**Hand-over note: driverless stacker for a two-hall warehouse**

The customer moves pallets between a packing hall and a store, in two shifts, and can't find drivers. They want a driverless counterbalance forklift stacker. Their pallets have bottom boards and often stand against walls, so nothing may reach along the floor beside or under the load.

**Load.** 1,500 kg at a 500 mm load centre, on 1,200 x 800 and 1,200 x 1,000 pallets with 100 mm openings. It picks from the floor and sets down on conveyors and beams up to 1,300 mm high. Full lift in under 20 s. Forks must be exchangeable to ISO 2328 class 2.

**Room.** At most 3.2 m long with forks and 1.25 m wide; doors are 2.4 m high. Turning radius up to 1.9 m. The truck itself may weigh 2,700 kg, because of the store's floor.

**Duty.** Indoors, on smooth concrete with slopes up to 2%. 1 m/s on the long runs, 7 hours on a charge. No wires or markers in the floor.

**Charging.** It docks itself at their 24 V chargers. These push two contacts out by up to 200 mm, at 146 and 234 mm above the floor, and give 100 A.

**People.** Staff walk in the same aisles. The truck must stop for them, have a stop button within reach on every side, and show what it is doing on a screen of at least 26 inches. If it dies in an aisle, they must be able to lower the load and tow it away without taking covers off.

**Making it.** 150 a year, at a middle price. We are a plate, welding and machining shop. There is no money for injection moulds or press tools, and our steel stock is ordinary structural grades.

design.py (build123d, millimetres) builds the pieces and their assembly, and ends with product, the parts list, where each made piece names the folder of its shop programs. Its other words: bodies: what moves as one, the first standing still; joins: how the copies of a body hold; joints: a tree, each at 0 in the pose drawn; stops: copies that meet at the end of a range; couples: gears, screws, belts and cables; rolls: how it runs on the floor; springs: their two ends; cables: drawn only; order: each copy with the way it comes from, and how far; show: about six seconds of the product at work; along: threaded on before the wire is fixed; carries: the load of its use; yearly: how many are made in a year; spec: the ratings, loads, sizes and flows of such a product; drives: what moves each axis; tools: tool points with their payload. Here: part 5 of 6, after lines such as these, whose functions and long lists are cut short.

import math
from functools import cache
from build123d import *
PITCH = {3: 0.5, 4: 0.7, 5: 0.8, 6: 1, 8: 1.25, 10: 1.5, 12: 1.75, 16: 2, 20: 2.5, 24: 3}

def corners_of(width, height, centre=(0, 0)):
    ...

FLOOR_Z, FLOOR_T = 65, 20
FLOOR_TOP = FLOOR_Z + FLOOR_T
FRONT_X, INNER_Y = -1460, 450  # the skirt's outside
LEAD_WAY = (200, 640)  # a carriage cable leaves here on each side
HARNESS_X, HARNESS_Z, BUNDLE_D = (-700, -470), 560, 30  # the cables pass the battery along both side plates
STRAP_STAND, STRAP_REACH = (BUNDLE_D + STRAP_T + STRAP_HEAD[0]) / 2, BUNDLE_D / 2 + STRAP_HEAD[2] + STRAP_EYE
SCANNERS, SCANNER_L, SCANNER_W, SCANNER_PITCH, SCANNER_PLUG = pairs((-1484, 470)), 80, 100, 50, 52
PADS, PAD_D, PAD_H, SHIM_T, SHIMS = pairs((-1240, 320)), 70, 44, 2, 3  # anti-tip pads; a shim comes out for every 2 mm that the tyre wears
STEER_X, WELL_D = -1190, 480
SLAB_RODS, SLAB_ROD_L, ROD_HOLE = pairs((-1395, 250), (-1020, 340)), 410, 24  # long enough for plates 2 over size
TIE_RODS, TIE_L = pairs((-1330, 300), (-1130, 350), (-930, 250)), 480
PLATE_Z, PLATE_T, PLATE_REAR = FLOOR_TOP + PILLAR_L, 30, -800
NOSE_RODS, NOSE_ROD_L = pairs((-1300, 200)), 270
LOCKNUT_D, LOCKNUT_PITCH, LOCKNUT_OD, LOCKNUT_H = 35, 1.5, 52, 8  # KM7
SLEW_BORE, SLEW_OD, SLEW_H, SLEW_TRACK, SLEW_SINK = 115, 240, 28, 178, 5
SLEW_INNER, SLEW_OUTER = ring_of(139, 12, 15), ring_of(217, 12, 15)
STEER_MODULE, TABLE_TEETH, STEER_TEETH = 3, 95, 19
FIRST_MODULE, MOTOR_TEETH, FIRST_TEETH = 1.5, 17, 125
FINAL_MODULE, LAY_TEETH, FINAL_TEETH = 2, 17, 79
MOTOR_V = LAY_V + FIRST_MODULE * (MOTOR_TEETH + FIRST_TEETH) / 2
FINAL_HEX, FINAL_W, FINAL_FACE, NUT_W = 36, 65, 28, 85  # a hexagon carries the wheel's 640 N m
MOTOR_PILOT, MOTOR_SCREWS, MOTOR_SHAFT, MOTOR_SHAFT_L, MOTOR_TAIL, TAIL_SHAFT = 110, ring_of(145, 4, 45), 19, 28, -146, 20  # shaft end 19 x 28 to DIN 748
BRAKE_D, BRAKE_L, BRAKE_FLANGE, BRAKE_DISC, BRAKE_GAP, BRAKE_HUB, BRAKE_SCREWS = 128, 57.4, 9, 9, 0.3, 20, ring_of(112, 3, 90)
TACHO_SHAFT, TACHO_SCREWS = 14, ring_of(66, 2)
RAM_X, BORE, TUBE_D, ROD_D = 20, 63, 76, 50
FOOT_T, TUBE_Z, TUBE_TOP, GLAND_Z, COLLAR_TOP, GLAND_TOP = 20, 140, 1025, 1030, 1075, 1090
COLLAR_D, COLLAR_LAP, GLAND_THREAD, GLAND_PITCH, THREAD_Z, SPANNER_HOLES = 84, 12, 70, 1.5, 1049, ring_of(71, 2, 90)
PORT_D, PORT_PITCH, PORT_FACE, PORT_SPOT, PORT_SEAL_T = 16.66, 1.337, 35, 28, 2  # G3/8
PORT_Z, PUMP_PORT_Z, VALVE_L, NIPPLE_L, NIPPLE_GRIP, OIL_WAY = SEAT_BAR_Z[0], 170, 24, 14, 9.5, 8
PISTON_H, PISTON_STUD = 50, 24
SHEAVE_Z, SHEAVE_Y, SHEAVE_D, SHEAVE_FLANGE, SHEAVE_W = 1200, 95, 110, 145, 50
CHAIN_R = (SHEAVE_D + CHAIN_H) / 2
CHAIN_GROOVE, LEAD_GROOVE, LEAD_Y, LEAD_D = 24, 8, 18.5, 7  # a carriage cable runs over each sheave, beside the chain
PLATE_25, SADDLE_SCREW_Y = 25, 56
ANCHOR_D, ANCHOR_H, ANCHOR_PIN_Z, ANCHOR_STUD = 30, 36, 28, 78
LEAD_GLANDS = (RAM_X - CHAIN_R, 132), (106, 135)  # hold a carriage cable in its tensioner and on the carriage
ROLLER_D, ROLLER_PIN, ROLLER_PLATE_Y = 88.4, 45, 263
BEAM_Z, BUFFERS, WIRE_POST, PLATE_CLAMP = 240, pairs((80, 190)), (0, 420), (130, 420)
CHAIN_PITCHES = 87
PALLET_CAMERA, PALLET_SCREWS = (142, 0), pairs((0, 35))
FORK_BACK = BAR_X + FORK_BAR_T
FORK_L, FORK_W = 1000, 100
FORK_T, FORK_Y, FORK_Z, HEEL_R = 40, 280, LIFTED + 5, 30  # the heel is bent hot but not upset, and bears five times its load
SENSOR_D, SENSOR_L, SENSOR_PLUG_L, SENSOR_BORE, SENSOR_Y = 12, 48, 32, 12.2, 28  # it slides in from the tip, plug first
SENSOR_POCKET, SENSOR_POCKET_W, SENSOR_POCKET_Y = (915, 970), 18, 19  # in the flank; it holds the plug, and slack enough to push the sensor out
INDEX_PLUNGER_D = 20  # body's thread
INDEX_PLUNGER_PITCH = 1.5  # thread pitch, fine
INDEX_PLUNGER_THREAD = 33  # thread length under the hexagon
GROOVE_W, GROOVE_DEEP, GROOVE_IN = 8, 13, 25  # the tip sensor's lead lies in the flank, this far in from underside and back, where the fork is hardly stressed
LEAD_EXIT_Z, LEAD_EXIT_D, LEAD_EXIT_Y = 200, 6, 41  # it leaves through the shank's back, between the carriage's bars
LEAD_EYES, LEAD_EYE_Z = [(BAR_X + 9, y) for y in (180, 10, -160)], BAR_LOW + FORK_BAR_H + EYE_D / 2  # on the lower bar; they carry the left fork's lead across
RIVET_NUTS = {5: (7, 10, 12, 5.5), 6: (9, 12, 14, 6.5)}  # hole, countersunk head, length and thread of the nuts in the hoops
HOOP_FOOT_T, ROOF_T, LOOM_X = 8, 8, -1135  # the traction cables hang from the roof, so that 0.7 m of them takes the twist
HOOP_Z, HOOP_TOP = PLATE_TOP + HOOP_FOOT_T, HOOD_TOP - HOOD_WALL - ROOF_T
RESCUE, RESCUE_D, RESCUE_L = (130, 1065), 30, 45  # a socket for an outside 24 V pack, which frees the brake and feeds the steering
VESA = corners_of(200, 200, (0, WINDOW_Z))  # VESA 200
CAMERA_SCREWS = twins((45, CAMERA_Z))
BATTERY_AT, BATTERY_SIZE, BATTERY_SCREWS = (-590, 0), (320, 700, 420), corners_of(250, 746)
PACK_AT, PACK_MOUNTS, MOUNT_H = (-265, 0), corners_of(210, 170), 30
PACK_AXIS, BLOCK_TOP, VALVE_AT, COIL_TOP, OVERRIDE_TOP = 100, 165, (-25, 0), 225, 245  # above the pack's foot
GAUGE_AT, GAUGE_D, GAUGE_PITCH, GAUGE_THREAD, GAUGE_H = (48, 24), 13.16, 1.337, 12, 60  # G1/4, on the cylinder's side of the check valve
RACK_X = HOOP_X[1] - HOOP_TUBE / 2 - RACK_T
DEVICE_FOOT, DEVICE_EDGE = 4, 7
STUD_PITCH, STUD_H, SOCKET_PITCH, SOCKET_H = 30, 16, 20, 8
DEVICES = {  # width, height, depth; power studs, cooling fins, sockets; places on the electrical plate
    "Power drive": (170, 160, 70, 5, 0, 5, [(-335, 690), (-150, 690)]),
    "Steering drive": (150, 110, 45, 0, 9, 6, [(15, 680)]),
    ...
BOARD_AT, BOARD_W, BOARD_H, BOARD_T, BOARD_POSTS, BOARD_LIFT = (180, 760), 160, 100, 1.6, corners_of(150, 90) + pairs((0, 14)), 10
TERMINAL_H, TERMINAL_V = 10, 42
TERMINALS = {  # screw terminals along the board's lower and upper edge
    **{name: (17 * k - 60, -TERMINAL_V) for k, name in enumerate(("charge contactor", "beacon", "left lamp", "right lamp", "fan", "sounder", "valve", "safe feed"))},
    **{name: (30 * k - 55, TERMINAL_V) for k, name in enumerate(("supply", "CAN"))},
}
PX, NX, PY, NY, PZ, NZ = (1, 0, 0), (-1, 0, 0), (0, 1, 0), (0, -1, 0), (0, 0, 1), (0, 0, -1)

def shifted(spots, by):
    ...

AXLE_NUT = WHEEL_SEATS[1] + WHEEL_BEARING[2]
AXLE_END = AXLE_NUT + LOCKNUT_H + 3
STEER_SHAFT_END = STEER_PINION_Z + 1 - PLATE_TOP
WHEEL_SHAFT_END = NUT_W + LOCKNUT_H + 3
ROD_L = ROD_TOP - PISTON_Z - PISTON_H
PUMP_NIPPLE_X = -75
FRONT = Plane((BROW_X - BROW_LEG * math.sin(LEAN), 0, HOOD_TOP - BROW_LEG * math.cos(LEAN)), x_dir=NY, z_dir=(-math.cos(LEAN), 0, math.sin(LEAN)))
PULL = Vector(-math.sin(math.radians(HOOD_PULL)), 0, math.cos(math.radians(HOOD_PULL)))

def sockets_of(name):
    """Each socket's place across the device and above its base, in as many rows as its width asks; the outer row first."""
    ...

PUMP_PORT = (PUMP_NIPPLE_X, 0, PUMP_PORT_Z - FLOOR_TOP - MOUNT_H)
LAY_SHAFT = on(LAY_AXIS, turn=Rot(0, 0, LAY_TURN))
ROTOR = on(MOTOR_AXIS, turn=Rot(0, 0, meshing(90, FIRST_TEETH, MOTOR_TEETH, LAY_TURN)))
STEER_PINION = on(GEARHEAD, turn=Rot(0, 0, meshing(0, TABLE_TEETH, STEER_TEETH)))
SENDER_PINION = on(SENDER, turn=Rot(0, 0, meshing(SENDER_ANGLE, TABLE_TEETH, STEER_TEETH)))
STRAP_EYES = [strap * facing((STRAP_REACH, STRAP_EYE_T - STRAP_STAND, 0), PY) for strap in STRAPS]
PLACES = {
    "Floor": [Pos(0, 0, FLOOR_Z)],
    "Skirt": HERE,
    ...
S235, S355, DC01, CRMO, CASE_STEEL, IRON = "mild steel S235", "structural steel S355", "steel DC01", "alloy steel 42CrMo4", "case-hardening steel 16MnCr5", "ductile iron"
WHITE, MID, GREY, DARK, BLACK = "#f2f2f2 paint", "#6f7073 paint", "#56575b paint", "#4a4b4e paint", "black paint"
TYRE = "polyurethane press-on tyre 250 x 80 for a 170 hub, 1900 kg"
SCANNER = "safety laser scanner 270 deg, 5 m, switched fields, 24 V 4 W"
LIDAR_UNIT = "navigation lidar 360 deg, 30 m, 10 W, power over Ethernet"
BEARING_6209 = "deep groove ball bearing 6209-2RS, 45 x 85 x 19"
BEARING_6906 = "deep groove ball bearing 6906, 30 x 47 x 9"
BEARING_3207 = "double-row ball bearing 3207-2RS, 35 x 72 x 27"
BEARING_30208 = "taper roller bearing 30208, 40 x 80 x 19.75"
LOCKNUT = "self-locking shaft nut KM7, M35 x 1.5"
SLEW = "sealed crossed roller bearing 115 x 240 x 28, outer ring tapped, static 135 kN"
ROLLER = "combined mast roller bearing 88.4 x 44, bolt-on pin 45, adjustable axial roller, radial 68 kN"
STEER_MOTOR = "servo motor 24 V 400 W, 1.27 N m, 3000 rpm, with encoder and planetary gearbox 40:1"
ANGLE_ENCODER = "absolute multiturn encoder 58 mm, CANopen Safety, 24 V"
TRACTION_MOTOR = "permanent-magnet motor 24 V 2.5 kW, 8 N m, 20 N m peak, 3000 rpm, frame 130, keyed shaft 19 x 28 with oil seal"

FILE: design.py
SPRING_BRAKE = "spring-applied brake 16 N m, 24 V 30 W, bore 20, with steel flange and hand release"
MOTOR_ENCODER = "hollow-shaft sine-cosine safety encoder, PL d, 1024 lines, bore 14 with clamping ring"
POWER_PACK = "gear pump 9.5 l/min on a manifold with check valve, relief valve 135 bar, gauge port and proportional lowering valve 24 V with pull override"
HOSE = "hydraulic hose assembly DN8, 2 x G 3/8 swivel elbows, 900 mm, 350 bar"
SWIVEL_NUT = {"male": False, "d": PORT_D, "pitch": PORT_PITCH, "from": [0, 0, 0], "to": [-NIPPLE_GRIP, 0, 0]}
LEAF_CHAIN = f"leaf chain LH1044, {CHAIN_PITCHES} pitches, inner links at both ends, 67 kN"
PLUNGER = "index plunger M20x1.5, pin 10, travel 10, with rest position"  # its spring gives 15 to 42 N
TIP_SENSOR = "infrared proximity sensor 24 V, 200 mm, smooth barrel 12 x 48, with keyed M8 plug"
STOP_BUTTON = "latching mushroom emergency stop switch, two forced-opening contacts, 6 A"
ISOLATOR_SWITCH = "battery isolator 350 A, push to open"
RESCUE_SOCKET = "keyed panel socket, 4 poles, 40 A, M30 x 1.5, with dust cap and nut"
CONTROL_CABLE = "pull control cable 5 x 2000 with spring-return knob, M22 x 1.5 panel bush and nut"
PUSH_BUTTON = "panel push button 22 mm, momentary, 5 A"


def made(folder, material, finish, **more):
    return {"folder": folder, "material": material, "finish": finish, **more}


def bought(name, material, finish, grams, **more):
    return {"bought": name, "material": material, "finish": finish, "grams": grams, **more}


def male(d, pitch, start, end):
    return {"male": True, "d": d, "pitch": pitch, "from": [0, 0, start], "to": [0, 0, end]}


def tapped(d, spots, start, end, pitch=None):
    return [{"male": False, "d": d, "pitch": pitch or PITCH[d], "from": [x, y, start], "to": [x, y, end]} for x, y in spots]


def every(*names):
    return [f"{name}-{k + 1}" for name in names for k in range(len(PLACES[name]))]


def share(k, *names, of=2):
    """The copies that belong to side k (1 is -y, 2 is +y), or to the k-th of more such sets."""
    return [copy for name in names for n in [len(PLACES[name]) // of] for copy in every(name)[(k - 1) * n:k * n]]


def joined(how, *couples):
    """Joins each copy of the first name to the copy of the second that it goes with."""
    return [[a[i * len(a) // n], b[i * len(b) // n], how] for first, second in couples for a, b in [(every(first), every(second))] for n in [max(len(a), len(b))] for i in range(n)]


def put(copies, way=None, travel=60, **more):
    copies = [copies] if isinstance(copies, str) else copies
    step = {"put": [c for name in copies for c in (every(name) if name in PLACES else [name])], **more}
    return {**step, "from": way, "travel": travel} if way else step


def group(name, *steps):
    return {"group": name, "steps": list(steps)}


def against(way):
    return tuple(-v for v in way)


def hinge(name, parent, child, place, **more):
    return {"name": name, "type": "hinge", "on": parent, "moves": child, "at": tuple(place.position), "axis": more.pop("axis", PY), **more}


def slide(name, parent, place, travel, **more):
    return {"name": name, "type": "slide", "on": parent, "moves": name, "at": tuple(place.position), "axis": PZ, "range": list(travel), **more}


SIDES = ((1, NY), (2, PY))
NAMED = {1: "right", 2: "left"}
TRACTION_RATIO = FIRST_TEETH / MOTOR_TEETH * FINAL_TEETH / LAY_TEETH  # 34.2
STEERING_RATIO = 40 * TABLE_TEETH / STEER_TEETH  # 200
PISTON_AREA = math.pi * BORE ** 2 / 4


def raised(ram):
    """The ram at this height, with the sheaves and rollers that it turns."""
    sheave, roller = round(math.degrees(ram / CHAIN_R)), round(math.degrees(2 * ram / (ROLLER_D / 2)))
    return {"ram": ram, "right sheave": -sheave, "left sheave": -sheave, **{f"roller {k}": (-1) ** k * roller for k in (1, 2, 3, 4)}}


def sideways(places, way):
    """A direction of a placed piece, as it lies in the truck."""
    return tuple(Plane(places[0]).from_local_coords(way) - places[0].position)


PIECES = {
    "Floor": made("floor", S355, GREY, threads=tapped(20, TIE_RODS + SLAB_RODS, FLOOR_T, 0)),
    "Skirt": made("skirt", S235, GREY),
    "Hatch jamb": made("hatch_jamb", S235, GREY),
    "Towing eye": made("towing_eye", S355, GREY),
    "Hatch": made("hatch", S235, GREY),
    "Hatch screw": {"bought": "ISO10642 M6x16"},
    "Side plate": made("side_plate", S355, GREY),
    "Side screw": {"bought": "ISO7380 M6x16"},
    "Mast wall": made("mast_wall", S355, GREY),
    "Cheek": made("cheek", S355, GREY),
    "Mast seat": made("mast_seat", S355, GREY),
    "Mudguard": made("mudguard", S235, GREY),
    "Ballast slab": made("ballast_slab", S235, BLACK),
    "Slab rod": {"bought": "ROD M20x410"},
    "Nose slab": made("nose_slab", S235, BLACK),
    "Nose rod": {"bought": "ROD M20x270"},
    "Slab washer": {"bought": "ISO7089 M20"},
    "Slab nut": {"bought": "ISO4032 M20"},
    "Pillar": made("pillar", S355, "zinc steel"),
    "Tie rod": {"bought": "ROD M20x480"},
    "Tie washer": {"bought": "ISO7089 M20"},
    "Tie nut": {"bought": "ISO4032 M20"},
    "Drive plate": made("drive_plate", S355, GREY, threads=tapped(20, NOSE_RODS, PLATE_T, 0)),
    "Bumper plate": made("bumper_plate", S235, GREY),
    "Bumper screw": {"bought": "ISO4762 M10x25"},
    "Bumper edge": bought("pressure-sensitive safety edge 30 x 40, two channels, made to length", "rubber EPDM", "black rubber", 1500),
    "Scanner body": bought(SCANNER, "aluminium", "white plastic", 450, threads=tapped(6, corners_of(SCANNER_PITCH, SCANNER_PITCH), 0, 12)),
    "Scanner window": bought(SCANNER, "PC", "#24181a plastic", 120),
    "Scanner pane": bought(SCANNER, "PC", "black plastic", 2),
    "Scanner plug": bought(SCANNER, "PA6", "black plastic", 12),
    "Scanner screw": {"bought": "ISO4762 M6x16"},
    "Anti-tip pad": made("anti_tip_pad", S355, "zinc steel"),
    "Pad shim": made("pad_shim", DC01, "zinc steel"),
    "Pad screw": {"bought": "ISO4762 M12x45"},
    "Charging plate": made("charging_plate", "brass C360", "brass"),
    "Insulator": made("insulator", "phenolic laminate", "#3c3d40 plastic"),
    "Contact washer": {"bought": "ISO7089 M8"},
    "Contact screw": {"bought": "ISO4762 M8x30"},
    "Contact sleeve": made("contact_sleeve", "brass C360", "brass"),
    "Cable lug": bought("compression cable lug DIN 46235, 35 mm2, M8", "copper, tinned", "tin", 24),
    "Lug washer": bought("conical spring washer DIN 6796 for M8, 8.4 x 18 x 2", "spring steel", "zinc steel", 3),
    "Lug screw": {"bought": "ISO4762 M8x35"},
    "Insulator washer": {"bought": "ISO7089 M6"},
    "Insulator screw": {"bought": "ISO4762 M6x25"},
    "Stub axle": made("stub_axle", CRMO, "blackened steel", threads=[male(LOCKNUT_D, LOCKNUT_PITCH, AXLE_NUT + 2, AXLE_END)]),
    "Axle screw": {"bought": "ISO4762 M12x40"},
    "Load hub": made("load_hub", IRON, GREY),
    "Load tyre": bought(TYRE, "polyurethane on a steel band", "#d6b232 plastic", 3200),
    "Wheel bearing inner": bought(BEARING_6209, "steel", "ground steel", 150),
    "Wheel bearing outer": bought(BEARING_6209, "steel", "ground steel", 270),
    "Wheel spacer": made("wheel_spacer", S355, "blackened steel"),
    "Hub circlip": bought("bore circlip DIN 472 85 x 3", "spring steel", "blackened steel", 28, flexible=True),
    "Axle nut": bought(LOCKNUT, "steel", "blackened steel", 55, threads=tapped(LOCKNUT_D, [(0, 0)], 0, LOCKNUT_H, LOCKNUT_PITCH)),
    "Hub cap": made("hub_cap", S235, GREY),
    "Cap screw": {"bought": "ISO10642 M6x12"},
    "Turntable": made("turntable", CRMO, "blackened steel"),
    "Slew outer ring": bought(SLEW, "steel", "ground steel", 3971, threads=tapped(8, SLEW_OUTER, SLEW_H, 0)),
    "Slew inner ring": bought(SLEW, "steel", "ground steel", 2829),
    "Slew inner screw": {"bought": "ISO4762 M8x35"},
    "Slew outer screw": {"bought": "ISO4762 M8x45"},
    "Steering stop": bought("hardened dowel pin 12 m6 x 40, steel, ISO 8734", "hardened steel, 60 HRC", "ground steel", 36),
    "Steering switch": bought("inductive proximity switch M12 x 1, 24 V, 4 mm", "brass", "nickel", 25, threads=[male(12, 1, 0, 40)]),
    "Switch nut": {"bought": "ISO4035 M12x1"},
    "Steering motor": bought(STEER_MOTOR, "aluminium", "black paint", 4200),
    "Steering shaft": bought(STEER_MOTOR, "steel", "ground steel", 200, threads=tapped(6, [(0, 0)], STEER_SHAFT_END, STEER_SHAFT_END + 16)),
    "Steering key": bought("parallel key DIN 6885 A 6 x 6 x 25", "steel", "steel", 6),
    "Steering pinion": made("steering_pinion", CASE_STEEL, "blackened steel"),
    "Pinion washer": bought("shaft end washer 6.6 x 28 x 2", "steel", "zinc steel", 9),
    "Pinion screw": {"bought": "ISO7380 M6x16"},
    "Gearhead screw": {"bought": "ISO4762 M8x25"},
    "Angle encoder": bought(ANGLE_ENCODER, "aluminium", "aluminium", 380),
    "Angle shaft": bought(ANGLE_ENCODER, "steel", "ground steel", 40),
    "Angle pinion": made("angle_pinion", "acetal (POM)", "white plastic"),
    "Angle pin": bought("spring pin ISO 8752 3 x 24", "spring steel", "blackened steel", 1),
    "Encoder screw": {"bought": "ISO4762 M5x14"},
    "Gear case": made("gear_case", IRON, BLACK),
    "Case gasket": made("case_gasket", "card", "card"),
    "Case cover": made("case_cover", S355, BLACK),
    "Cover screw": {"bought": "ISO4762 M6x30"},
    "Cover dowel": {"bought": "ISO2338 5x24"},
    "Oil plug": bought("screw plug DIN908 M12x1.5 with moulded seal", "steel", "zinc steel", 13, threads=[male(12, 1.5, 0, -12)]),
    "Breather": bought("gearbox breather plug M12x1.5 with baffle", "brass", "brass", 26, threads=[male(12, 1.5, 0, -10)]),
    "Case screw": {"bought": "ISO4762 M12x45"},
    "Case dowel": {"bought": "ISO2338 8x30"},
    "Bearing carrier": made("bearing_carrier", IRON, BLACK),
    "Carrier seal": {"bought": "ORING 95x3"},
    "Carrier screw": {"bought": "ISO4762 M8x25"},
    "Taper bearing outer": bought(BEARING_30208, "steel", "ground steel", 139),
    "Taper bearing inner": bought(BEARING_30208, "steel", "ground steel", 281),
    "Cone spacer": made("cone_spacer", "steel C45", "steel"),
    "Shaft seal": bought("radial shaft seal DIN 3760 A 60 x 80 x 8", "rubber NBR", "black rubber", 25),
    "Wheel shaft": made("wheel_shaft", CRMO, "steel", threads=[male(LOCKNUT_D, LOCKNUT_PITCH, NUT_W + 2, WHEEL_SHAFT_END)]),
    "Drive hub": made("drive_hub", IRON, GREY),
    "Drive tyre": bought(TYRE, "polyurethane on a steel band", "#d6b232 plastic", 3200),
    "Hub screw": {"bought": "ISO4762 M10x25"},
    "Final gear": made("final_gear", CASE_STEEL, "steel"),
    "Shaft nut": bought(LOCKNUT, "steel", "blackened steel", 55, threads=tapped(LOCKNUT_D, [(0, 0)], 0, LOCKNUT_H, LOCKNUT_PITCH)),
    "Lay shaft": made("lay_shaft", CASE_STEEL, "steel"),
    "First gear": made("first_gear", CASE_STEEL, "steel"),
    "First key": bought("parallel key DIN 6885 A 8 x 7 x 18", "steel", "steel", 7),
    "Gear shim": bought("shim ring 20 x 28 x 1, steel, DIN 988", "steel", "bright steel", 2.4),
    "Lay bearing inner": {"bought": "BEARING 6204"},
    "Lay bearing outer": {"bought": "BEARING 6204"},
    "Wave washer": bought("wave spring washer for bearing 6204, 46.6 x 39.2 x 0.6, 90 N", "spring steel", "bright steel", 2.3, flexible=True),
    "Traction stator": bought(TRACTION_MOTOR, "aluminium", "black paint", 9500, threads=tapped(6, [(u, -v) for u, v in BRAKE_SCREWS], MOTOR_TAIL, MOTOR_TAIL + 16)),

    "Traction rotor": bought(TRACTION_MOTOR, "steel", "ground steel", 3900),
    "Motor pinion": made("motor_pinion", CASE_STEEL, "steel"),
    "Motor key": bought("parallel key DIN 6885 A 6 x 6 x 20", "steel", "steel", 5),
    "Pinion bearing inner": bought(BEARING_6906, "steel", "ground steel", 18),
    "Pinion bearing outer": bought(BEARING_6906, "steel", "ground steel", 31),
    "Nose bearing inner": {"bought": "BEARING 6202"},
    "Nose bearing outer": {"bought": "BEARING 6202"},
    "Nose wave washer": bought("wave spring washer for bearing 6202, 34.6 x 29 x 0.4, 60 N", "spring steel", "bright steel", 0.9, flexible=True),
    "Motor seal": {"bought": "ORING 106x2"},
    "Motor screw": {"bought": "ISO4762 M8x30"},
    "Brake body": bought(SPRING_BRAKE, "steel", "zinc steel", 3300, threads=tapped(3, TACHO_SCREWS, BRAKE_L, BRAKE_L - 8)),
    "Brake disc": bought(SPRING_BRAKE, "steel hub, aluminium disc with linings", "black paint", 255),
    "Brake key": bought("parallel key DIN 6885 A 6 x 6 x 18", "steel", "steel", 5),
    "Brake screw": {"bought": "ISO4762 M6x70"},
    "Motor encoder": bought(MOTOR_ENCODER, "aluminium", "aluminium", 110),
    "Encoder hub": bought(MOTOR_ENCODER, "steel", "steel", 30),
    "Tacho screw": {"bought": "ISO4762 M3x8"},
    "Upright": made("upright", S355, DARK),
    "Cable eye": bought("weld-on cable eye, bore 12", "steel", "#4a4b4e paint", 8),
    "Seat bar": made("seat_bar", S355, DARK),
    "Mast washer": {"bought": "ISO7089 M20"},
    "Mast bolt": {"bought": "ISO4762 M20x45"},
    "Mast tie": made("mast_tie", S355, DARK),
    "Top bar": made("top_bar", S355, DARK),
    "Ear": made("ear", S355, DARK),
    "Wing": made("wing", S355, DARK),
    "Mast cap": made("mast_cap", S355, DARK),
    "Mast cap screw": {"bought": "ISO10642 M10x30"},
    "Lidar shelf": made("lidar_shelf", S355, DARK),
    "Dome shelf": made("dome_shelf", S355, DARK),
    "Lidar housing": made("lidar_housing", "PA12", WHITE),
    "Lidar base": bought(LIDAR_UNIT, "aluminium", "aluminium", 520),
    "Lidar head": bought(LIDAR_UNIT, "PC", "#5a1c22 plastic", 310),
    "Lidar screw": {"bought": "ISO4762 M4x12"},
    "Guard post": made("guard_post", "aluminium 6063-T6", "aluminium"),
    "Lidar guard": made("lidar_guard", "aluminium 5052-H32", "aluminium"),
    "Guard screw": {"bought": "ISO4762 M5x110"},
    "Beacon": bought("LED warning dome 24 V 2 W, M20 x 1.5 stem", "PC", "#6e2026 plastic", 110, threads=[male(20, 1.5, 0, 14)]),
    "Beacon nut": bought("hex lock nut M20x1.5, 24 across flats, 3 high", "brass", "nickel", 5, threads=tapped(20, [(0, 0)], 0, 3, 1.5)),
    "Cylinder foot": made("cylinder_foot", S355, DARK),
    "Saddle": made("saddle", S355, DARK),
    "Cylinder clamp": made("cylinder_clamp", S355, DARK),
    "Clamp screw": {"bought": "ISO4762 M10x40"},
    "Cylinder base": made("cylinder_base", S355, DARK),
    "Cylinder tube": made("cylinder_tube", S355, DARK),
    "Cylinder collar": made("cylinder_collar", S355, DARK, threads=tapped(GLAND_THREAD, [(0, 0)], COLLAR_TOP - 2, THREAD_Z, GLAND_PITCH)),
    "Port seal": bought("steel sealing washer with nitrile lip for G3/8, 400 bar", "steel", "zinc steel", 3),
    "Burst valve": bought("hose burst valve G3/8, 25 l/min, 250 bar", "steel", "zinc steel", 110, threads=[male(PORT_D, PORT_PITCH, 0, -12), male(PORT_D, PORT_PITCH, VALVE_L, VALVE_L + NIPPLE_L)]),
    "Gland": made("gland", IRON, DARK, threads=[male(GLAND_THREAD, GLAND_PITCH, COLLAR_TOP - 4, THREAD_Z)]),
    "Gland bush": bought("wrapped composite bush 50 x 55 x 40", "steel", "bronze", 125),
    "Wiper": bought("rod wiper 50 x 60 x 7", "rubber NBR", "black rubber", 9),
    "Piston": made("piston", "steel C45", "steel", threads=[male(PISTON_STUD, PITCH[PISTON_STUD], PISTON_H + 6, PISTON_H + 34)]),
    "Piston seal": bought("piston seal 63 x 53 x 7", "rubber NBR", "blue rubber", 7),
    "Guide ring": bought("split guide ring 63 x 60 x 25, fabric-reinforced", "phenolic laminate", "brown plastic", 9, flexible=True),
    "Piston rod": made("piston_rod", "steel C45", "chrome", threads=tapped(PISTON_STUD, [(0, 0)], 0, 40) + tapped(12, [(0, 0)], ROD_L, ROD_L - 24)),
    "Stop tube": made("stop_tube", S355, "steel"),
    "Crosshead": made("crosshead", "steel C45", DARK),
    "Crosshead screw": {"bought": "ISO4762 M12x60"},
    "Sheave": made("sheave", "steel C45", DARK),
    "Sheave bearing inner": bought(BEARING_3207, "steel", "ground steel", 160),
    "Sheave bearing outer": bought(BEARING_3207, "steel", "ground steel", 280),
    "Sheave circlip": bought("bore circlip DIN 472 72 x 2.5", "spring steel", "blackened steel", 18, flexible=True),
    "Crosshead circlip": bought("shaft circlip DIN 471 35 x 1.5", "spring steel", "blackened steel", 4, flexible=True),
    "Chain anchor": made("chain_anchor", CRMO, "blackened steel", threads=[male(16, PITCH[16], -5, -ANCHOR_STUD)]),
    "Anchor pin": bought("anchor pin of leaf chain LH1044, headed and grooved", "hardened steel, 60 HRC", "ground steel", 9),
    "Anchor clip": {"bought": "DIN6799 5"},
    "Chain mast end": bought(LEAF_CHAIN, "steel", "blackened steel", 290),
    "Chain carriage end": bought(LEAF_CHAIN, "steel", "blackened steel", 290),
    "Upper anchor nut": {"bought": "ISO4032 M16"},
    "Lower anchor nut": {"bought": "ISO4032 M16"},
    "Tensioner": made("tensioner", "acetal (POM)", "black plastic"),
    "Tensioner spring": made("tensioner_spring", "stainless steel 304", "stainless steel"),
    "Tensioner circlip": bought("shaft circlip DIN 471 16 x 1", "spring steel", "blackened steel", 1, flexible=True),
    "Cable gland": bought("strain-relief gland M16 x 1.5 for a 7 mm cable, brass", "brass", "nickel", 26, threads=[male(16, 1.5, 0, -6)]),
    "Buffer": bought("rubber buffer 50 x 50, stud M10", "rubber NR", "black rubber", 150, threads=[male(10, 1.5, 0, -16)]),
    "Height encoder": bought("draw-wire encoder 2 m, CANopen Safety, 24 V", "aluminium", "aluminium", 900),
    "Height screw": {"bought": "ISO4762 M6x16"},
    "Roller plate": made("roller_plate", S355, DARK, threads=tapped(8, [WIRE_POST], PLATE_25, 0)),
    "Roller pin": bought(ROLLER, "steel", "ground steel", 850, threads=tapped(12, [(0, 0)], 1 - PLATE_25, 27 - PLATE_25)),
    "Roller ring": bought(ROLLER, "steel", "ground steel", 820),
    "Roller washer": made("roller_washer", S235, "zinc steel"),
    "Roller screw": {"bought": "ISO4762 M12x30"},
    "Anchor beam": made("anchor_beam", S355, DARK),
    "Wire post": {"bought": "ISO4762 M8x80"},
    "Post nut": {"bought": "ISO4032 M8"},
    "Fork bar": made("fork_bar", S355, DARK),
    "End post": made("end_post", S355, DARK),
    "Post screw": {"bought": "ISO10642 M10x30"},
    "Fork": made("fork", CRMO, DARK),
    "Fork hook": made("fork_hook", CRMO, DARK),
    "Fork pin body": bought(PLUNGER, "zinc steel", "zinc steel", 61, threads=[male(INDEX_PLUNGER_D, INDEX_PLUNGER_PITCH, -1, -INDEX_PLUNGER_THREAD)]),
    "Fork pin": bought(PLUNGER, "steel pin, blackened, with a pa6 knob", "black plastic", 61),
    "Tip sensor": bought(TIP_SENSOR, "stainless steel", "stainless steel", 25),
    "Sensor plug": bought(TIP_SENSOR, "PA6", "black plastic", 5),
    "Sensor screw": {"bought": "ISO4026 M8x12"},
    "Fork strip": made("fork_strip", S235, DARK),
    "Strip screw": {"bought": "ISO10642 M4x10"},
    "Lead eye": bought("weld-on cable eye, bore 12", "steel", "#4a4b4e paint", 8),
    "Lead gland": bought("strain-relief gland M16 x 1.5 for two 3 mm leads, brass", "brass", "nickel", 26, threads=[male(16, 1.5, 0, -6)]),
    "Pallet camera": bought("3D pallet camera with load sensor, 6 W, power over Ethernet", "aluminium", "black paint", 380, threads=tapped(6, PALLET_SCREWS, 0, -12)),
    "Pallet camera screw": {"bought": "ISO4762 M6x35"},
    "Junction box": bought("passive junction box for two sensors, 24 V, IP67", "PA6", "black plastic", 95),
    "Junction screw": {"bought": "ISO4762 M5x45"},
    "Battery": bought("LiFePO4 traction battery 25.6 V 250 Ah with protection, thermistors and CAN", "steel", "blue paint", 110000),
    "Battery screw": {"bought": "ISO4762 M10x25"},
    "Pack mount": bought("rubber buffer mount 40 x 30 M8, stud and tapped hole", "rubber NR", "black rubber", 90, threads=[male(8, 1.25, 0, -16)] + tapped(8, [(0, 0)], MOUNT_H, MOUNT_H - 12)),
    "Pump block": bought(POWER_PACK, "aluminium", "aluminium", 7000, threads=[{"male": False, "d": 8, "pitch": PITCH[8], "from": [x, -40, PACK_AXIS + z], "to": [x, -22, PACK_AXIS + z]} for x, z in MOTOR_SCREWS]
                         + [{"male": True, "d": PORT_D, "pitch": PORT_PITCH, "from": PUMP_PORT, "to": (PUMP_NIPPLE_X - NIPPLE_L, *PUMP_PORT[1:])}]
                         + tapped(GAUGE_D, [GAUGE_AT], BLOCK_TOP, BLOCK_TOP - GAUGE_THREAD - 2, GAUGE_PITCH)),
    "Pump motor": bought("AC pump motor 24 V 2.5 kW, 130 A, frame 130", "steel", "black paint", 16000),
    "Pump screw": {"bought": "ISO4762 M8x25"},
    "Oil tank": bought("oil tank 6 l with filler, breather and band clamp, neck 120", "HDPE", "#e8e4d8 plastic", 900),
    "Pressure sensor": bought("safety pressure sensor 160 bar, PL d, CANopen Safety, 24 V, G1/4 with seal, M12 plug", "stainless steel", "stainless steel", 120, threads=[male(GAUGE_D, GAUGE_PITCH, 0, -GAUGE_THREAD)]),
    "Pack screw": {"bought": "ISO4762 M8x16"},
    "Pump hose end": bought(HOSE, "steel", "zinc steel", 115, threads=[SWIVEL_NUT]),
    "Hose": bought(HOSE, "rubber NBR with wire braid", "black rubber", 300, flexible=True),
    "Ram hose end": bought(HOSE, "steel", "zinc steel", 130, threads=[SWIVEL_NUT]),
    "Front hoop": made("front_hoop", S235, GREY),
    "Rear hoop": made("rear_hoop", S235, GREY),
    "Hoop foot": made("hoop_foot", S235, GREY),
    "Roof plate": made("roof_plate", S235, GREY),
    "Cover nut": bought("blind rivet nut M5, countersunk head, sheet 1.5-4, steel", "steel", "zinc steel", 2, threads=tapped(5, [(0, 0)], RIVET_NUTS[5][3] - RIVET_NUTS[5][2], -RIVET_NUTS[5][2])),
    "Plate nut": bought("blind rivet nut M6, countersunk head, sheet 1.5-4, steel", "steel", "zinc steel", 4, threads=tapped(6, [(0, 0)], RIVET_NUTS[6][3] - RIVET_NUTS[6][2], -RIVET_NUTS[6][2])),
    "Cable strap": bought("screw-mount cable strap 7.6 wide, nylon", "PA6", "black plastic", 5),
    "Strap washer": {"bought": "ISO7089 M6"},
    "Strap screw": {"bought": "ISO7380 M6x10"},
    "Foot screw": {"bought": "ISO4762 M8x25"},
    "Electrical plate": made("electrical_plate", "aluminium 5052-H32", "aluminium"),
    "Plate screw": {"bought": "ISO7380 M6x20"},
    "Power drive": bought("motor drive 24 V, 150 A, 350 A peak, CANopen, logic supply input, safe torque off and safe brake output", "aluminium", "black plastic", 1700),
    "Steering drive": bought("servo drive 24 V, 25 A, 60 A peak, CANopen, logic supply input and safe torque off", "aluminium", "black paint", 600),
    "Contactor": bought("DC contactor 350 A, coil 24 V 0.5 A, with mirror auxiliary contact", "PA6-GF30 V0", "black plastic", 650),
    "Precharge unit": bought("precharge module: relay 24 V 10 A and resistor 10 ohm 50 W", "aluminium", "aluminium", 220),
    "Fuse block": bought("fuse block: 300 A main, 160 A lift, 125 A charging, 30 A steering, 30 A rescue, 15 A control, 5 A logic, 5 A precharge", "PA6-GF30 V0", "#30343a plastic", 600),
    "Converter": bought("isolated DC-DC converter 24 V to 24 V, 300 W", "aluminium", "aluminium", 750),
    "Computer": bought("fanless navigation computer 24 V 45 W", "aluminium", "#464b52 paint", 1900),
    "Safety controller": bought("safety controller 24 V, 20 inputs, 4 outputs of 2 A, 8 signal outputs", "PC V0", "yellow plastic", 420),
    "Speed monitor": bought("safe speed and position monitor 24 V 4 W, PL d, with Ethernet and three CANopen Safety ports that feed their sensors", "PC V0", "yellow plastic", 330),
    "Radio switch": bought("Ethernet switch with WLAN client 24 V 8 W, with 30 W for power over Ethernet", "aluminium", "blue paint", 480),
    "Device screw": {"bought": "ISO4762 M5x10"},
    "IO board": made("io_board", "FR4", "green plastic"),
    "Board post": bought("hexagon standoff M3 x 10, male and female", "brass", "nickel", 2, threads=[male(3, 0.5, 0, -6)] + tapped(3, [(0, 0)], BOARD_LIFT, BOARD_LIFT - 7)),
    "Board screw": {"bought": "ISO4762 M3x6"},
    "Tower back": made("tower_back", DC01, WHITE),
    "Back screw": {"bought": "ISO7380 M5x16"},
    "Stop button": bought(STOP_BUTTON, "PA6", "red plastic", 35, threads=[male(22, 1.5, 0, -16)]),
    "Stop contacts": bought(STOP_BUTTON, "PA6", "yellow plastic", 30, threads=tapped(22, [(0, 0)], 0, -15, 1.5)),
    "Stop plate": made("stop_plate", DC01, GREY),
    "Stop plate screw": {"bought": "ISO7380 M6x12"},
    "Reset button": bought(PUSH_BUTTON, "PA6", "blue plastic", 14, threads=[male(22, 1.5, 0, -16)]),
    "Reset contacts": bought(PUSH_BUTTON, "PA6", "black plastic", 14, threads=tapped(22, [(0, 0)], 0, -15, 1.5)),
    "Isolator knob": bought(ISOLATOR_SWITCH, "PA6", "red plastic", 60, threads=[male(22, 1.5, 0, -16)]),
    "Isolator contacts": bought(ISOLATOR_SWITCH, "PA6-GF30 V0", "black plastic", 520, threads=tapped(22, [(0, 0)], 0, -15, 1.5)),
    "Rescue socket": bought(RESCUE_SOCKET, "PA6", "black plastic", 55, threads=[male(RESCUE_D, 1.5, 0, -16)]),
    "Socket nut": bought(RESCUE_SOCKET, "brass", "nickel", 17, threads=tapped(RESCUE_D, [(0, 0)], 0, 5, 1.5)),
    "Lowering knob": bought(CONTROL_CABLE, "steel bush with a pa6 knob", "yellow plastic", 90, threads=[male(22, 1.5, 0, -16)]),
    "Knob nut": bought(CONTROL_CABLE, "steel", "zinc steel", 10, threads=tapped(22, [(0, 0)], 0, 5, 1.5)),
    "Right tower cover": made("right_tower_cover", DC01, GREY),
    "Left tower cover": made("left_tower_cover", DC01, GREY),
    "Tower screw": {"bought": "ISO7380 M5x16"},
    "Tower foot screw": {"bought": "ISO7380 M5x10"},
    "Fan stud": {"bought": "STUD M4x35"},
    "Fan": bought("axial fan 120 x 120 x 25, 24 V 3.8 W", "PBT-GF30", "black plastic", 150),
    "Sounder": bought("voice alarm loudspeaker 120 x 120, 24 V 10 W", "ABS", "black plastic", 420),
    "Fan nut": {"bought": "ISO4032 M4"},
    "Right side panel": made("right_side_panel", "ABS", WHITE),
    "Left side panel": made("left_side_panel", "ABS", WHITE),
    "Panel boss": made("panel_boss", "ABS", "white plastic"),
    "Panel insert": {"bought": "INSERT M6x10"},
    "Panel screw": {"bought": "ISO4762 M6x20"},
    "Panel peg": made("panel_peg", "ABS", "white plastic"),
    "Peg grommet": bought("panel grommet with two lips, hole 14, plate 10", "rubber EPDM", "black rubber", 2),
    "Deck lid": made("deck_lid", DC01, WHITE),
    "Deck rib": made("deck_rib", S235, WHITE),
    "Lid screw": {"bought": "ISO7380 M6x12"},
    "Hood": made("hood", "ABS", WHITE),
    "Fascia": made("fascia", "ABS", "#29292c plastic"),
    "Lamp": bought("LED lamp module 155 x 58, 24 V 5 W", "PC", "white plastic", 160),
    "Lamp screw": {"bought": "ISO7380 M6x12"},
    "Hood washer": {"bought": "ISO7089 M6"},
    "Hood screw": {"bought": "ISO7380 M6x16"},
    "Screen plinth": made("screen_plinth", S235, BLACK),
    "Roof grommet": bought("cable sleeve with two lips, hole 24, plate 13", "rubber EPDM", "black rubber", 3),
    "Grommet": bought("cable sleeve with two lips, hole 24, plate 20", "rubber EPDM", "black rubber", 4),
    "Long grommet": bought("cable sleeve with two lips, hole 24, plate 30", "rubber EPDM", "black rubber", 6),
    "Screen back": made("screen_back", S235, MID),
    "Screen washer": {"bought": "ISO7089 M8"},
    "Screen bolt": {"bought": "ISO7380 M8x20"},
    "Display": bought("open-frame touch monitor 30 inch, 24 V 40 W, VESA 200", "glass", "#14284a plastic", 6200, threads=tapped(6, VESA, 0, 12)),
    "Camera": bought("depth camera 4 W, power over Ethernet", "aluminium", "black plastic", 260, threads=tapped(6, CAMERA_SCREWS, 0, 12)),
    "Screen shell": made("screen_shell", "ABS", MID),
    "Screen boss": made("screen_boss", "ABS", "white plastic"),
    "Screen insert": {"bought": "INSERT M6x10"},
    "Screen screw": {"bought": "ISO7380 M6x12"},
}

BODIES = {
    "chassis": every("Floor"),
    "steering": every("Turntable", "Slew inner ring", "Slew inner screw", "Gear case", "Case gasket", "Case cover", "Cover screw", "Cover dowel", "Oil plug", "Breather", "Wave washer", "Case screw", "Case dowel", "Bearing carrier", "Carrier seal", "Carrier screw",
                      "Taper bearing outer", "Shaft seal", "Lay bearing outer", "Pinion bearing outer", "Nose bearing outer", "Nose wave washer", "Traction stator", "Motor seal", "Motor screw", "Brake body", "Brake screw", "Motor encoder", "Tacho screw") + ["Steering stop-1"],
    "drive wheel": every("Wheel shaft", "Taper bearing inner", "Cone spacer", "Drive hub", "Drive tyre", "Hub screw", "Final gear", "Shaft nut"),
    "lay shaft": every("Lay shaft", "First gear", "First key", "Gear shim", "Lay bearing inner"),
    "rotor": every("Traction rotor", "Motor pinion", "Motor key", "Pinion bearing inner", "Nose bearing inner", "Brake disc", "Brake key", "Encoder hub"),
    "steering pinion": every("Steering shaft", "Steering key", "Steering pinion", "Pinion washer", "Pinion screw"),
    "angle pinion": every("Angle shaft", "Angle pinion", "Angle pin"),
    **{f"{NAMED[k]} wheel": share(k, "Load hub", "Load tyre", "Wheel bearing outer", "Hub circlip", "Hub cap", "Cap screw") for k in NAMED},
    "ram": every("Piston", "Piston seal", "Guide ring", "Piston rod", "Stop tube", "Crosshead", "Crosshead screw", "Sheave bearing inner", "Crosshead circlip"),
    **{f"{NAMED[k]} sheave": share(k, "Sheave", "Sheave bearing outer", "Sheave circlip") for k in NAMED},
    "carriage": every("Roller plate", "Roller pin", "Roller washer", "Roller screw", "Anchor beam", "Wire post", "Post nut", "Fork bar", "End post", "Post screw", "Fork", "Fork hook", "Fork pin body", "Tip sensor", "Sensor plug", "Sensor screw",
                      "Fork strip", "Strip screw", "Lead eye", "Lead gland", "Pallet camera", "Pallet camera screw", "Junction box", "Junction screw", "Chain carriage end") + share(2, "Chain anchor", "Anchor pin", "Anchor clip", "Upper anchor nut", "Lower anchor nut", "Cable gland"),
    **{f"roller {k}": [f"Roller ring-{k}"] for k in (1, 2, 3, 4)},
    **{f"{NAMED[k]} fork pin": share(k, "Fork pin") for k in NAMED},
    **{f"{NAMED[k]} tensioner": [*share(k, "Tensioner", "Tensioner circlip"), f"Cable gland-{k}"] for k in NAMED},
}

BOSSES = {"Right side panel": range(1, 4), "Left side panel": range(4, 7), "Hood": range(7, 11)}

# Screws in the drive unit, axles, mast and carriage, the gland and the piston's stud go in with thread locker.
JOINS = [
    *joined("weld", ("Skirt", "Floor"), ("Hatch jamb", "Skirt"), ("Towing eye", "Skirt"), ("Mast wall", "Floor"), ("Side plate", "Floor"), ("Side plate", "Skirt"), ("Side plate", "Mast wall"), ("Cheek", "Mast wall"), ("Mast seat", "Mast wall"), ("Cheek", "Mast seat"),
            ("Mudguard", "Cheek"), ("Mudguard", "Side plate")),  # chassis, MIG
    *[[bar, upright, "weld"] for bar in every("Seat bar", "Mast tie") for upright in every("Upright")],  # mast, MIG
    *joined("weld", ("Ear", "Upright"), ("Ear", "Top bar"), ("Wing", "Upright"), ("Wing", "Ear"), ("Lidar shelf", "Top bar"), ("Dome shelf", "Top bar"), ("Saddle", "Mast tie"), ("Cylinder tube", "Cylinder base"),
            ("Cylinder collar", "Cylinder tube")),
    ["Cylinder foot-1", "Seat bar-1", "weld"], *[[eye, "Upright-1", "weld"] for eye in every("Cable eye")],
    *[[bar, plate, "weld"] for bar in every("Fork bar", "Anchor beam") for plate in every("Roller plate")], *[[eye, "Fork bar-2", "weld"] for eye in every("Lead eye")],  # carriage, MIG
    *joined("weld", ("Fork hook", "Fork"), ("Front hoop", "Hoop foot"), ("Rear hoop", "Hoop foot"), ("Roof plate", "Front hoop"), ("Roof plate", "Rear hoop"), ("Deck rib", "Deck lid")),
    *joined("press", ("Load tyre", "Load hub"), ("Drive tyre", "Drive hub"), ("Wheel bearing outer", "Load hub"), ("Taper bearing outer", "Bearing carrier"), ("Taper bearing inner", "Wheel shaft"),
            ("Shaft seal", "Bearing carrier"), ("Lay bearing inner", "Lay shaft"), ("Cover dowel", "Gear case"), ("Case dowel", "Gear case"), ("Pinion bearing inner", "Motor pinion"), ("Nose bearing inner", "Motor pinion"),
            ("Angle pin", "Angle pinion"), ("Angle pin", "Angle shaft"), ("Stop tube", "Piston rod"), ("Gland bush", "Gland"), ("Wiper", "Gland"), ("Sheave bearing outer", "Sheave")),
    *joined("press", ("Encoder hub", "Traction rotor")),  # it slides on, and its own clamping ring draws it tight
    *joined("press", ("Panel insert", "Panel boss"), ("Screen insert", "Screen boss")),  # knurled and melted in
    *[[nut, "Front hoop-1" if place.position.X < STEER_X else "Rear hoop-1", "crimp"] for name in ("Cover nut", "Plate nut") for nut, place in zip(every(name), PLACES[name])],
    ["Steering stop-1", "Turntable-1", "press"], ["Steering stop-2", "Drive plate-1", "press"], ["Steering stop-3", "Drive plate-1", "press"],
    *[[stud, f"{NAMED[k].title()} tower cover-1", "press"] for k in NAMED for stud in share(k, "Fan stud")],
    *joined("snap", ("Hub circlip", "Load hub"), ("Sheave circlip", "Sheave"), ("Crosshead circlip", "Crosshead"), ("Guide ring", "Piston"), ("Anchor clip", "Anchor pin"),
            ("Tensioner circlip", "Tensioner"), ("Panel peg", "Peg grommet")),
    *joined("snap", ("Piston seal", "Piston")),  # stretched into its groove
    *joined("glue", ("Bumper edge", "Bumper plate"), ("Fascia", "Hood"), ("Screen boss", "Screen shell")),
    *[[f"Panel boss-{n}", f"{cover}-1", "glue"] for cover, numbers in BOSSES.items() for n in numbers],
    *[[peg, f"{NAMED[k].title()} side panel-1", "glue"] for k in NAMED for peg in share(k, "Panel peg")],
    ["Oil tank-1", "Pump block-1", "clamp"],  # by the band that comes with the tank; the band is not drawn
]

ORDER = [
    # chassis
    put("Floor"), put("Mast wall", PX), put("Skirt", NX, 450), put("Hatch jamb", PX), put("Towing eye", NX), put("Mast seat", PX),
    *[step for k, way in SIDES for step in (put(f"Cheek-{k}", way), put(f"Mudguard-{k}", way, 150), put(f"Side plate-{k}", way), put(share(k, "Side screw"), way))],
    *[step for k, way in SIDES for step in (
        put(f"Stub axle-{k}", way, 160), put(share(k, "Axle screw"), way, 130),
        group(f"{NAMED[k]} wheel", put(f"Load hub-{k}"), put(f"Load tyre-{k}", way, 90), put([f"Wheel bearing outer-{2 * k}", f"Wheel bearing inner-{2 * k}"], against(way), 80), put(f"Wheel spacer-{k}", against(way)),
              put([f"Wheel bearing outer-{2 * k - 1}", f"Wheel bearing inner-{2 * k - 1}"], against(way)), put(f"Hub circlip-{k}", against(way))),
        put(f"@{NAMED[k]} wheel", way, 100), put(f"Axle nut-{k}", way), put(f"Hub cap-{k}", way), put(share(k, "Cap screw"), way))],
    put(every("Grommet")[-2:], PZ, 24),
    group("bumper", put("Bumper plate"), put("Bumper edge", NX, 560), *[put(share(k, "Scanner body", "Scanner window", "Scanner pane", "Scanner plug"), PZ) for k in NAMED], put("Scanner screw", NZ)),
    put("@bumper", NZ, 130), put("Bumper screw", NZ), *[put(share(k + 1, "Pad shim", of=SHIMS), NZ) for k in range(SHIMS)], put("Anti-tip pad", NZ), put("Pad screw", NZ),
    put(["Tie rod", "Slab rod"], PZ), *[put(slab, PZ, 750) for slab in every("Ballast slab")], put(every("Slab washer")[:-2], PZ), put(every("Slab nut")[:-2], PZ), put("Pillar", PZ, 500),
    # drive unit
    group("motor", put(["Traction stator", "Traction rotor"]), put("Motor key", sideways(ROTOR, PX), 20)),
    group("motor pinion", put("Motor pinion"), put(["Pinion bearing inner", "Pinion bearing outer"], PY)),
    group("lay shaft", put("Lay shaft"), put("First key-1", sideways(LAY_SHAFT, PX), 20), put("First key-2", sideways(LAY_SHAFT, NX), 20), put(["Lay bearing inner-1", "Lay bearing outer-1"], PY)),
    group("steering motor", put(["Steering motor", "Steering shaft"]), put("Steering key", sideways(STEER_PINION, PX), 20), put("Steering pinion", NZ), put("Pinion washer", NZ), put("Pinion screw", NZ)),
    group("angle encoder", put(["Angle encoder", "Angle shaft"]), put("Angle pinion", NZ), put("Angle pin", sideways(SENDER_PINION, PY), 40)),
    group("drive wheel", put("Drive hub"), put("Drive tyre", NY, 90)),
    group("drive plate", put("Drive plate"), put(["Steering stop-2", "Steering stop-3"], NZ), put("Long grommet", PZ, 34)),
    group("carrier", put("Bearing carrier"), put("Carrier seal", NY, 20)),
    group("case cover", put("Case cover"), put(["Wave washer", "Nose wave washer"], PY)),
    group("drive unit", put("Gear case"), put("@carrier", PY), put("Carrier screw", PY), put(["Taper bearing outer-1", "Taper bearing inner-1"], PY), put("Shaft seal", PY), put("Wheel shaft", PY, 130),
          put("Cone spacer", NY, 110), put(["Taper bearing outer-2", "Taper bearing inner-2"], NY, 100), put("@lay shaft", NY, 100), put("Final gear", NY, 80), put("Shaft nut", NY),
          put("@motor pinion", NY, 100), put("First gear", NY), put("Gear shim", NY),
          put(["Lay bearing inner-2", "Lay bearing outer-2"], NY), put(["Nose bearing inner", "Nose bearing outer"], NY),  # warmed to 100 C, they slide on without force
          put("Motor seal", PY), put("@motor", PY, 100), put("Motor screw", PY, 240), put("Brake key", sideways(ROTOR, PX), 20), put(["Brake body", "Brake disc"], PY, 70),
          put("Brake screw", PY), put(["Motor encoder", "Encoder hub"], PY), put("Tacho screw", PY),
          put("Cover dowel", NY), put("Case gasket", NY), put("@case cover", NY), put("Cover screw", NY), put(["Oil plug", "Breather"], NY), put("@drive wheel", PY, 100), put("Hub screw", PY),
          put("Case dowel", PZ), put("Turntable", PZ), put("Case screw", PZ), put("Steering stop-1", PZ), put(["Slew inner ring", "Slew outer ring"], PZ), put("Slew inner screw", PZ),
          put("@drive plate", PZ), put("Slew outer screw", PZ), put("Steering switch", PZ), put("Switch nut", PZ), put("@steering motor", PZ, 110), put("Gearhead screw", PZ, 220), put("@angle encoder", PZ, 100), put("Encoder screw", PZ)),
    put("@drive unit", PZ, 850), put("Tie washer", PZ), put("Tie nut", PZ),
    put("Nose rod", PZ), *[put(slab, PZ, 300) for slab in every("Nose slab")], put(every("Slab washer")[-2:], PZ), put(every("Slab nut")[-2:], PZ),
    group("contacts", put("Insulator"), put("Charging plate", NX), *[put(name, PX) for name in ("Contact washer", "Contact screw", "Contact sleeve", "Cable lug", "Lug washer", "Lug screw")]),
    group("hatch", put("Hatch"), put("@contacts", PX), put("Insulator washer", PX), put("Insulator screw", PX)),
    put("@hatch", path=[(0, 0, 20), (-200, 0, 0)]), put("Hatch screw", NX),
    # mast and cylinder
    group("rod", put("Piston rod"), put("Stop tube", NZ)),
    group("ram", put("Piston"), put("Piston seal", PZ), put("Guide ring", NZ), put("@rod", PZ)),
    group("gland", put("Gland"), put("Gland bush", NZ), put("Wiper", PZ)),
    group("cylinder", put("Cylinder base"), put("Cylinder tube", PZ), put("Cylinder collar", PZ), put("@ram", PZ, 900), put("@gland", PZ, 180), put("Port seal", NX), put("Burst valve", NX)),
    *[group(f"{NAMED[k]} sheave", put(f"Sheave-{k}"), put(share(k, "Sheave bearing outer", "Sheave bearing inner"), against(way)), put(f"Sheave circlip-{k}", against(way))) for k, way in SIDES],
    group("crosshead", put("Crosshead"), *[step for k, way in SIDES for step in (put(f"@{NAMED[k]} sheave", way), put(f"Crosshead circlip-{k}", way))]),
    *[group(f"anchor {k}", put(f"Chain anchor-{k}"), put(f"Upper anchor nut-{k}", NZ, 70)) for k in (1, 2, 3, 4)],
    *[group(f"tensioner {k}", put(f"Tensioner-{k}"), put(f"Cable gland-{k}", NZ), put(f"Tensioner spring-{k}", PZ, 130)) for k in NAMED],
    group("mast", put("Seat bar-1"), put("Upright", PX), put(["Seat bar-2", "Mast tie"], NX), put(["Cylinder foot", "Saddle"], PX), put("Ear", NX), put("Top bar", NX), put("Wing", PZ), put("Lidar shelf", PZ), put("Dome shelf", NZ), put("Cable eye", PY),
          put("@cylinder", path=[(0, 0, 20), (200, 0, 0)]), put("Cylinder clamp", PX), put("Clamp screw", PX),
          put(["@anchor 1", "@anchor 2"], PZ, 80), put(share(1, "Lower anchor nut"), NZ), put(["@tensioner 1", "@tensioner 2"], NZ), put("Tensioner circlip", PZ, 20)),
    put("@mast", PX, 250), *[put(name, path=[(-60, 0, 0), (0, 0, 720)]) for name in ("Mast washer", "Mast bolt")], put(every("Grommet")[:-2], PX, 24), put("Buffer", PZ), put("Height encoder", PZ), put("Height screw", PZ, 110),
    *[group(f"stop {k}", put(f"Stop plate-{k}"), put(f"Stop button-{k + 2}", PX), put(f"Stop contacts-{k + 2}", NX)) for k in NAMED], put(["@stop 1", "@stop 2"], PX), put("Stop plate screw", PX),
    # carriage and forks
    group("carriage", put("Anchor beam"), *[put(f"Roller plate-{k}", way) for k, way in SIDES], put("Fork bar", PX), put("Lead eye", PZ),
          *[put(share(n, "Roller pin", "Roller ring", of=4), NY if n < 3 else PY) for n in (1, 2, 3, 4)],
          *[step for k, way in SIDES for step in (put(share(k, "Roller washer"), against(way)), put(share(k, "Roller screw"), against(way)))], put("Post nut", NY), put("Wire post", NY, 100),
          put(["@anchor 3", "@anchor 4"], PZ, 80), put(share(2, "Lower anchor nut"), NZ), put([*share(2, "Cable gland"), "Lead gland"], PZ), put(["Pallet camera", "Junction box"], NZ), put("Pallet camera screw", PZ), put("Junction screw", NZ)),
    put("@carriage", PZ, 1850), put("@crosshead", PZ, 900), put("Crosshead screw", PZ, 80), put("Mast cap", PZ), put("Mast cap screw", PZ),
    put(["Chain mast end", "Chain carriage end"], PZ, 30), put("Anchor pin", PY, 40), put("Anchor clip", NX, 15),
    *[step for k, way in SIDES for step in (
        group(f"{NAMED[k]} fork", put(f"Fork-{k}"), put(share(k, "Fork hook"), NX), put(share(k, "Tip sensor", "Sensor plug"), PX, 90), put(f"Sensor screw-{k}", PY),
              put(f"Fork strip-{k}", PY), put(share(k, "Strip screw"), PY)),
        put(f"@{NAMED[k]} fork", way, 260), put(share(k, "Fork pin body", "Fork pin"), PZ), put(f"End post-{k}", way), put(share(k, "Post screw"), way))],
    put(["Lidar base", "Lidar head"], PZ), put("Lidar screw", PZ, 110), put("Beacon", NZ), put("Beacon nut", PZ, 20), put("Lidar housing", PZ, 230), put("Guard post", PZ), put("Lidar guard", PZ), put("Guard screw", PZ, 130),
    # supply and electrics
    group("tower frame", put("Hoop foot"), put(["Front hoop", "Rear hoop"], PZ), put("Roof plate", PZ),
          *[put(nut, sideways([place], PZ), 20) for name in ("Cover nut", "Plate nut") for nut, place in zip(every(name), PLACES[name])]),
    put("@tower frame", PZ, 300), put("Foot screw", PZ),
    *[put(f"{name}-{k}", sideways([eye], PZ), 30) for k, eye in enumerate(STRAP_EYES, 1) for name in ("Cable strap", "Strap washer", "Strap screw")],
    group("electrics", put("Electrical plate"), put(list(DEVICES), NX), put("Device screw", NX, 100), put("Board post", NX), put("IO board", NX), put("Board screw", NX)),
    put("@electrics", path=[(-10, 0, 0), (0, 1000, 0)]), put("Plate screw", NX),
    put("Tower back", PZ, 450), put("Back screw", PX), put([*share(1, "Stop button", of=3), "Isolator knob", "Reset button", "Rescue socket", "Lowering knob"], PX),
    put([*share(1, "Stop contacts", of=3), "Isolator contacts", "Reset contacts", "Socket nut", "Knob nut"], NX),
    group("power pack", put("Pump block"), put("Pump motor", NY), put("Pump screw", NY, 250), put("Oil tank", PY), put("Pressure sensor", PZ)),
    put("Ram hose end", path=[(-80, 0, 0), (0, 0, 720)]), put("Pack mount", PZ), put("@power pack", PZ, 720), put("Pack screw", PZ, 720), put("Pump hose end", NX, 30), put("Hose", in_place="threaded"),
    put("Battery", PZ, 750), put("Battery screw", PZ, 750),
    # covers
    *[group(f"boss {n}", put(f"Panel boss-{n}"), put(f"Panel insert-{n}", sideways([seat], NZ))) for n, seat in enumerate(PLACES["Panel boss"], 1)],
    *[step for (k, way), unit in zip(SIDES, ("Fan", "Sounder")) for side in [NAMED[k]] for step in (
        group(f"{side} tower cover", put(f"{side.title()} tower cover"), put(share(k, "Fan stud"), way), put(unit, against(way)), put(share(k, "Fan nut"), against(way))),
        put(f"@{side} tower cover", way, 200), put(share(k, "Tower screw", "Tower foot screw"), way),
        group(f"{side} panel", put(f"{side.title()} side panel"), put([f"@boss {n}" for n in BOSSES[f"{side.title()} side panel"]], against(way)), put(share(k, "Panel peg"), against(way))),
        put(share(k, "Peg grommet"), way, 14), put(f"@{side} panel", way), put(share(k, "Panel screw"), against(way), 30))],
    group("deck", put("Deck lid"), put("Deck rib", NZ)), put("@deck", path=[(0, 0, 100), (0, 1000, 0)]), put("Lid screw", PX, 30),
    put("Screen plinth", PZ), put("Roof grommet", PZ),
    group("screen shell", put("Screen shell"), put("Screen boss", PX, 80), put("Screen insert", PX)),
    group("screen", put("Screen back"), put(["Display", "Camera"], NX), put(every("Screen screw")[:6], PX), put("@screen shell", NX, 80), put(every("Screen screw")[6:], PX)),
    put("@screen", PZ), put("Screen washer", PZ), put("Screen bolt", PZ),
    # The hood goes on last: four screws free it, and open the way to drives, fuses and board.
    group("hood", put("Hood"), put("Fascia", tuple(PULL)), *[put(part, tuple(-FRONT.z_dir)) for part in ([f"@boss {n}" for n in BOSSES["Hood"]], "Lamp", "Lamp screw")],
          put(share(3, "Stop button", of=3), tuple(FRONT.z_dir)), put(share(3, "Stop contacts", of=3), tuple(-FRONT.z_dir))),
    put("@hood", NX, 750), put("Hood washer", PZ), put("Hood screw", PZ),
]

RED, BLUE, ORANGE, SIGNAL, NETWORK = "red rubber", "blue rubber", "orange rubber", "black rubber", "#2f3a35 rubber"


def cable(d, finish, *way):
    """A cable along rounded corners, (x, y, z) or (x, y, z, radius); a body's name says what carries the corners after it."""
    body, corners, through = "chassis", [], []
    for item in way:
        if isinstance(item, str):
            body = item
        else:
            corners.append((body, Vector(*tuple(item)[:3]), (*item, 3.4 * d)[3]))
    for k, (body, p, radius) in enumerate(corners):
        runs = [(b[1] - a[1]).normalized() for a, b in zip(corners[max(k - 1, 0):k + 1], corners[max(k, 1):k + 2])]
        leg = radius * math.tan(math.radians(runs[0].get_angle(runs[-1])) / 2)
        for spot, run in ((p - runs[0] * leg, runs[0]), (p + runs[-1] * leg, runs[-1])):
            if not through or (spot - Vector(through[-1][1])).length > 0.5:
                through.append([body, [round(v, 1) for v in spot], [round(v, 3) for v in run]])
    return {"d": d, "finish": finish, "through": through}


def stud(name, k, copy=0):
    _, height, depth, studs, _, _, places = DEVICES[name]
    return [(RACK_X - depth - STUD_H, -places[copy][0] - (k - (studs - 1) / 2) * STUD_PITCH, places[copy][1] + height / 4 - DEVICE_EDGE)]


def plug(name, k, copy=0, row=0, drop=26):
    """A device's socket, and the corner under it."""
    (_, height, depth, *_, places), (across, above) = DEVICES[name], sockets_of(name)[k]
    x, y, z = RACK_X - above - 5 * row, -places[copy][0] - across, places[copy][1] - height / 2 + 2 * DEVICE_EDGE - SOCKET_H
    return [(x, y, z), (x, y, z - drop - 10 * (above < depth / 2))]


def terminal(name):
    u, v = TERMINALS[name]
    x, y, z, out = RACK_X - BOARD_LIFT - BOARD_T - TERMINAL_H / 2, -BOARD_AT[0] - u, BOARD_AT[1] + v, math.copysign(1, v)
    return [(x, y, z + 4 * out), (x, y, z + 24 * out)]


def leaving(end, lane):
    """From a device out to a lane of the loom, this far before the electrical plate."""
    return [*end, (RACK_X - lane, *end[-1][1:])]


def jumper(d, finish, start, end, lane):
    return cable(d, finish, *leaving(start, lane), *reversed(leaving(end, lane)))


def past_battery(end, lane, side, dy, dz):
    """From a device, under the electrical plate and through the straps on one side plate."""
    y, z = side * (INNER_Y - STRAP_STAND + dy), HARNESS_Z + dz
    return [*leaving(end, lane), (RACK_X - lane, y - side * 25, z), (-790, y - side * 25, z), (-745, y, z), (-410, y, z)]


def down_to_pack(way, spot, top, bend):
    """On from the left straps, over the tank and under the hose, and down onto the manifold."""
    (x, y), z = shifted([spot], PACK_AT)[0], FLOOR_TOP + MOUNT_H + top
    return [*way, (x, *way[-1][1:3], bend), (x, 200, z + 55, bend), (x, y, z + 55, bend), (x, y, z)]


def hanging(dy, dz, x, y):
    """Through the strap under the roof, and down through the turntable's bore."""
    z = HOOP_TOP - STRAP_STAND + dz
    return [(LOOM_X + 60, dy, z), (x, dy, z), (x, y, 900), "steering", (x, y, 480)]

def over_sheave(y):
    """Up behind the sheave, round it in three bends, and down before it."""
    corner = CHAIN_R / math.cos(math.radians(30))
    return ["ram", *[(RAM_X + corner * math.cos(a), y, SHEAVE_Z + corner * math.sin(a), CHAIN_R) for a in map(math.radians, (150, 90, 30))], "carriage"]


def to_carriage(side):
    """Out through the mast wall, in a slack loop to the tensioner, over the sheave, and down through the anchor beam."""
    (back, near), (front, far), (way, z) = *[(x, side * y) for x, y in LEAD_GLANDS], (side * LEAD_WAY[0], LEAD_WAY[1])
    groove = side * (SHEAVE_Y + LEAD_Y)
    return [(-170, way, z), (back, way, z), (back, way, z - 100), (back, near, z - 100), (back, near, 920), (back, groove, 1060),
            *over_sheave(groove), (CHAIN_X[1], groove, 420), (front, far, 330), (front, far, BEAM_Z - 27)]


def through_fork(side):
    """From the tip sensor's plug, under the strip and round the heel, and out of the shank's back."""
    plug_end, inset, exit_z = FORK_T + FORK_L - 2 - SENSOR_L - SENSOR_PLUG_L, GROOVE_IN + 1.5, LEAD_EXIT_Z + 1
    way = [(plug_end, SENSOR_Y, FORK_T / 2), (plug_end - 12, SENSOR_Y, FORK_T / 2), (SENSOR_POCKET[0] + 8, LEAD_EXIT_Y, inset), (inset, LEAD_EXIT_Y, inset, HEEL_R + FORK_T - inset),
           (inset, LEAD_EXIT_Y, exit_z), (LEAD_EYES[0][0] - FORK_BACK, LEAD_EXIT_Y, exit_z)]
    return ["carriage", *[(FORK_BACK + x, side * FORK_Y + y, FORK_Z + z, *bend) for x, y, z, *bend in way]]


# Each tip sensor's lead has a loop that lets its fork move to the next notch.
LOOP_Z = 440
TIP_LEADS = [[(LEAD_EYES[0][0], y, z) for y, z in way] for way in ([(LEAD_EXIT_Y - FORK_Y, LOOP_Z)], [(FORK_Y + LEAD_EXIT_Y, LOOP_Z), (230, LOOP_Z), (230, LEAD_EYE_Z), (-185, LEAD_EYE_Z)])]
PUMP, TRACTION, CHARGE, MAIN = 0, 1, 0, 1  # the copies of the power drive and of the contactor
CHAIN_X, BOX_TOP, PLUG_X, PLUG_Z = (RAM_X - CHAIN_R, RAM_X + CHAIN_R), MOTOR_V + 72, BATTERY_AT[0] - 150, FLOOR_TOP + BATTERY_SIZE[2] + 24
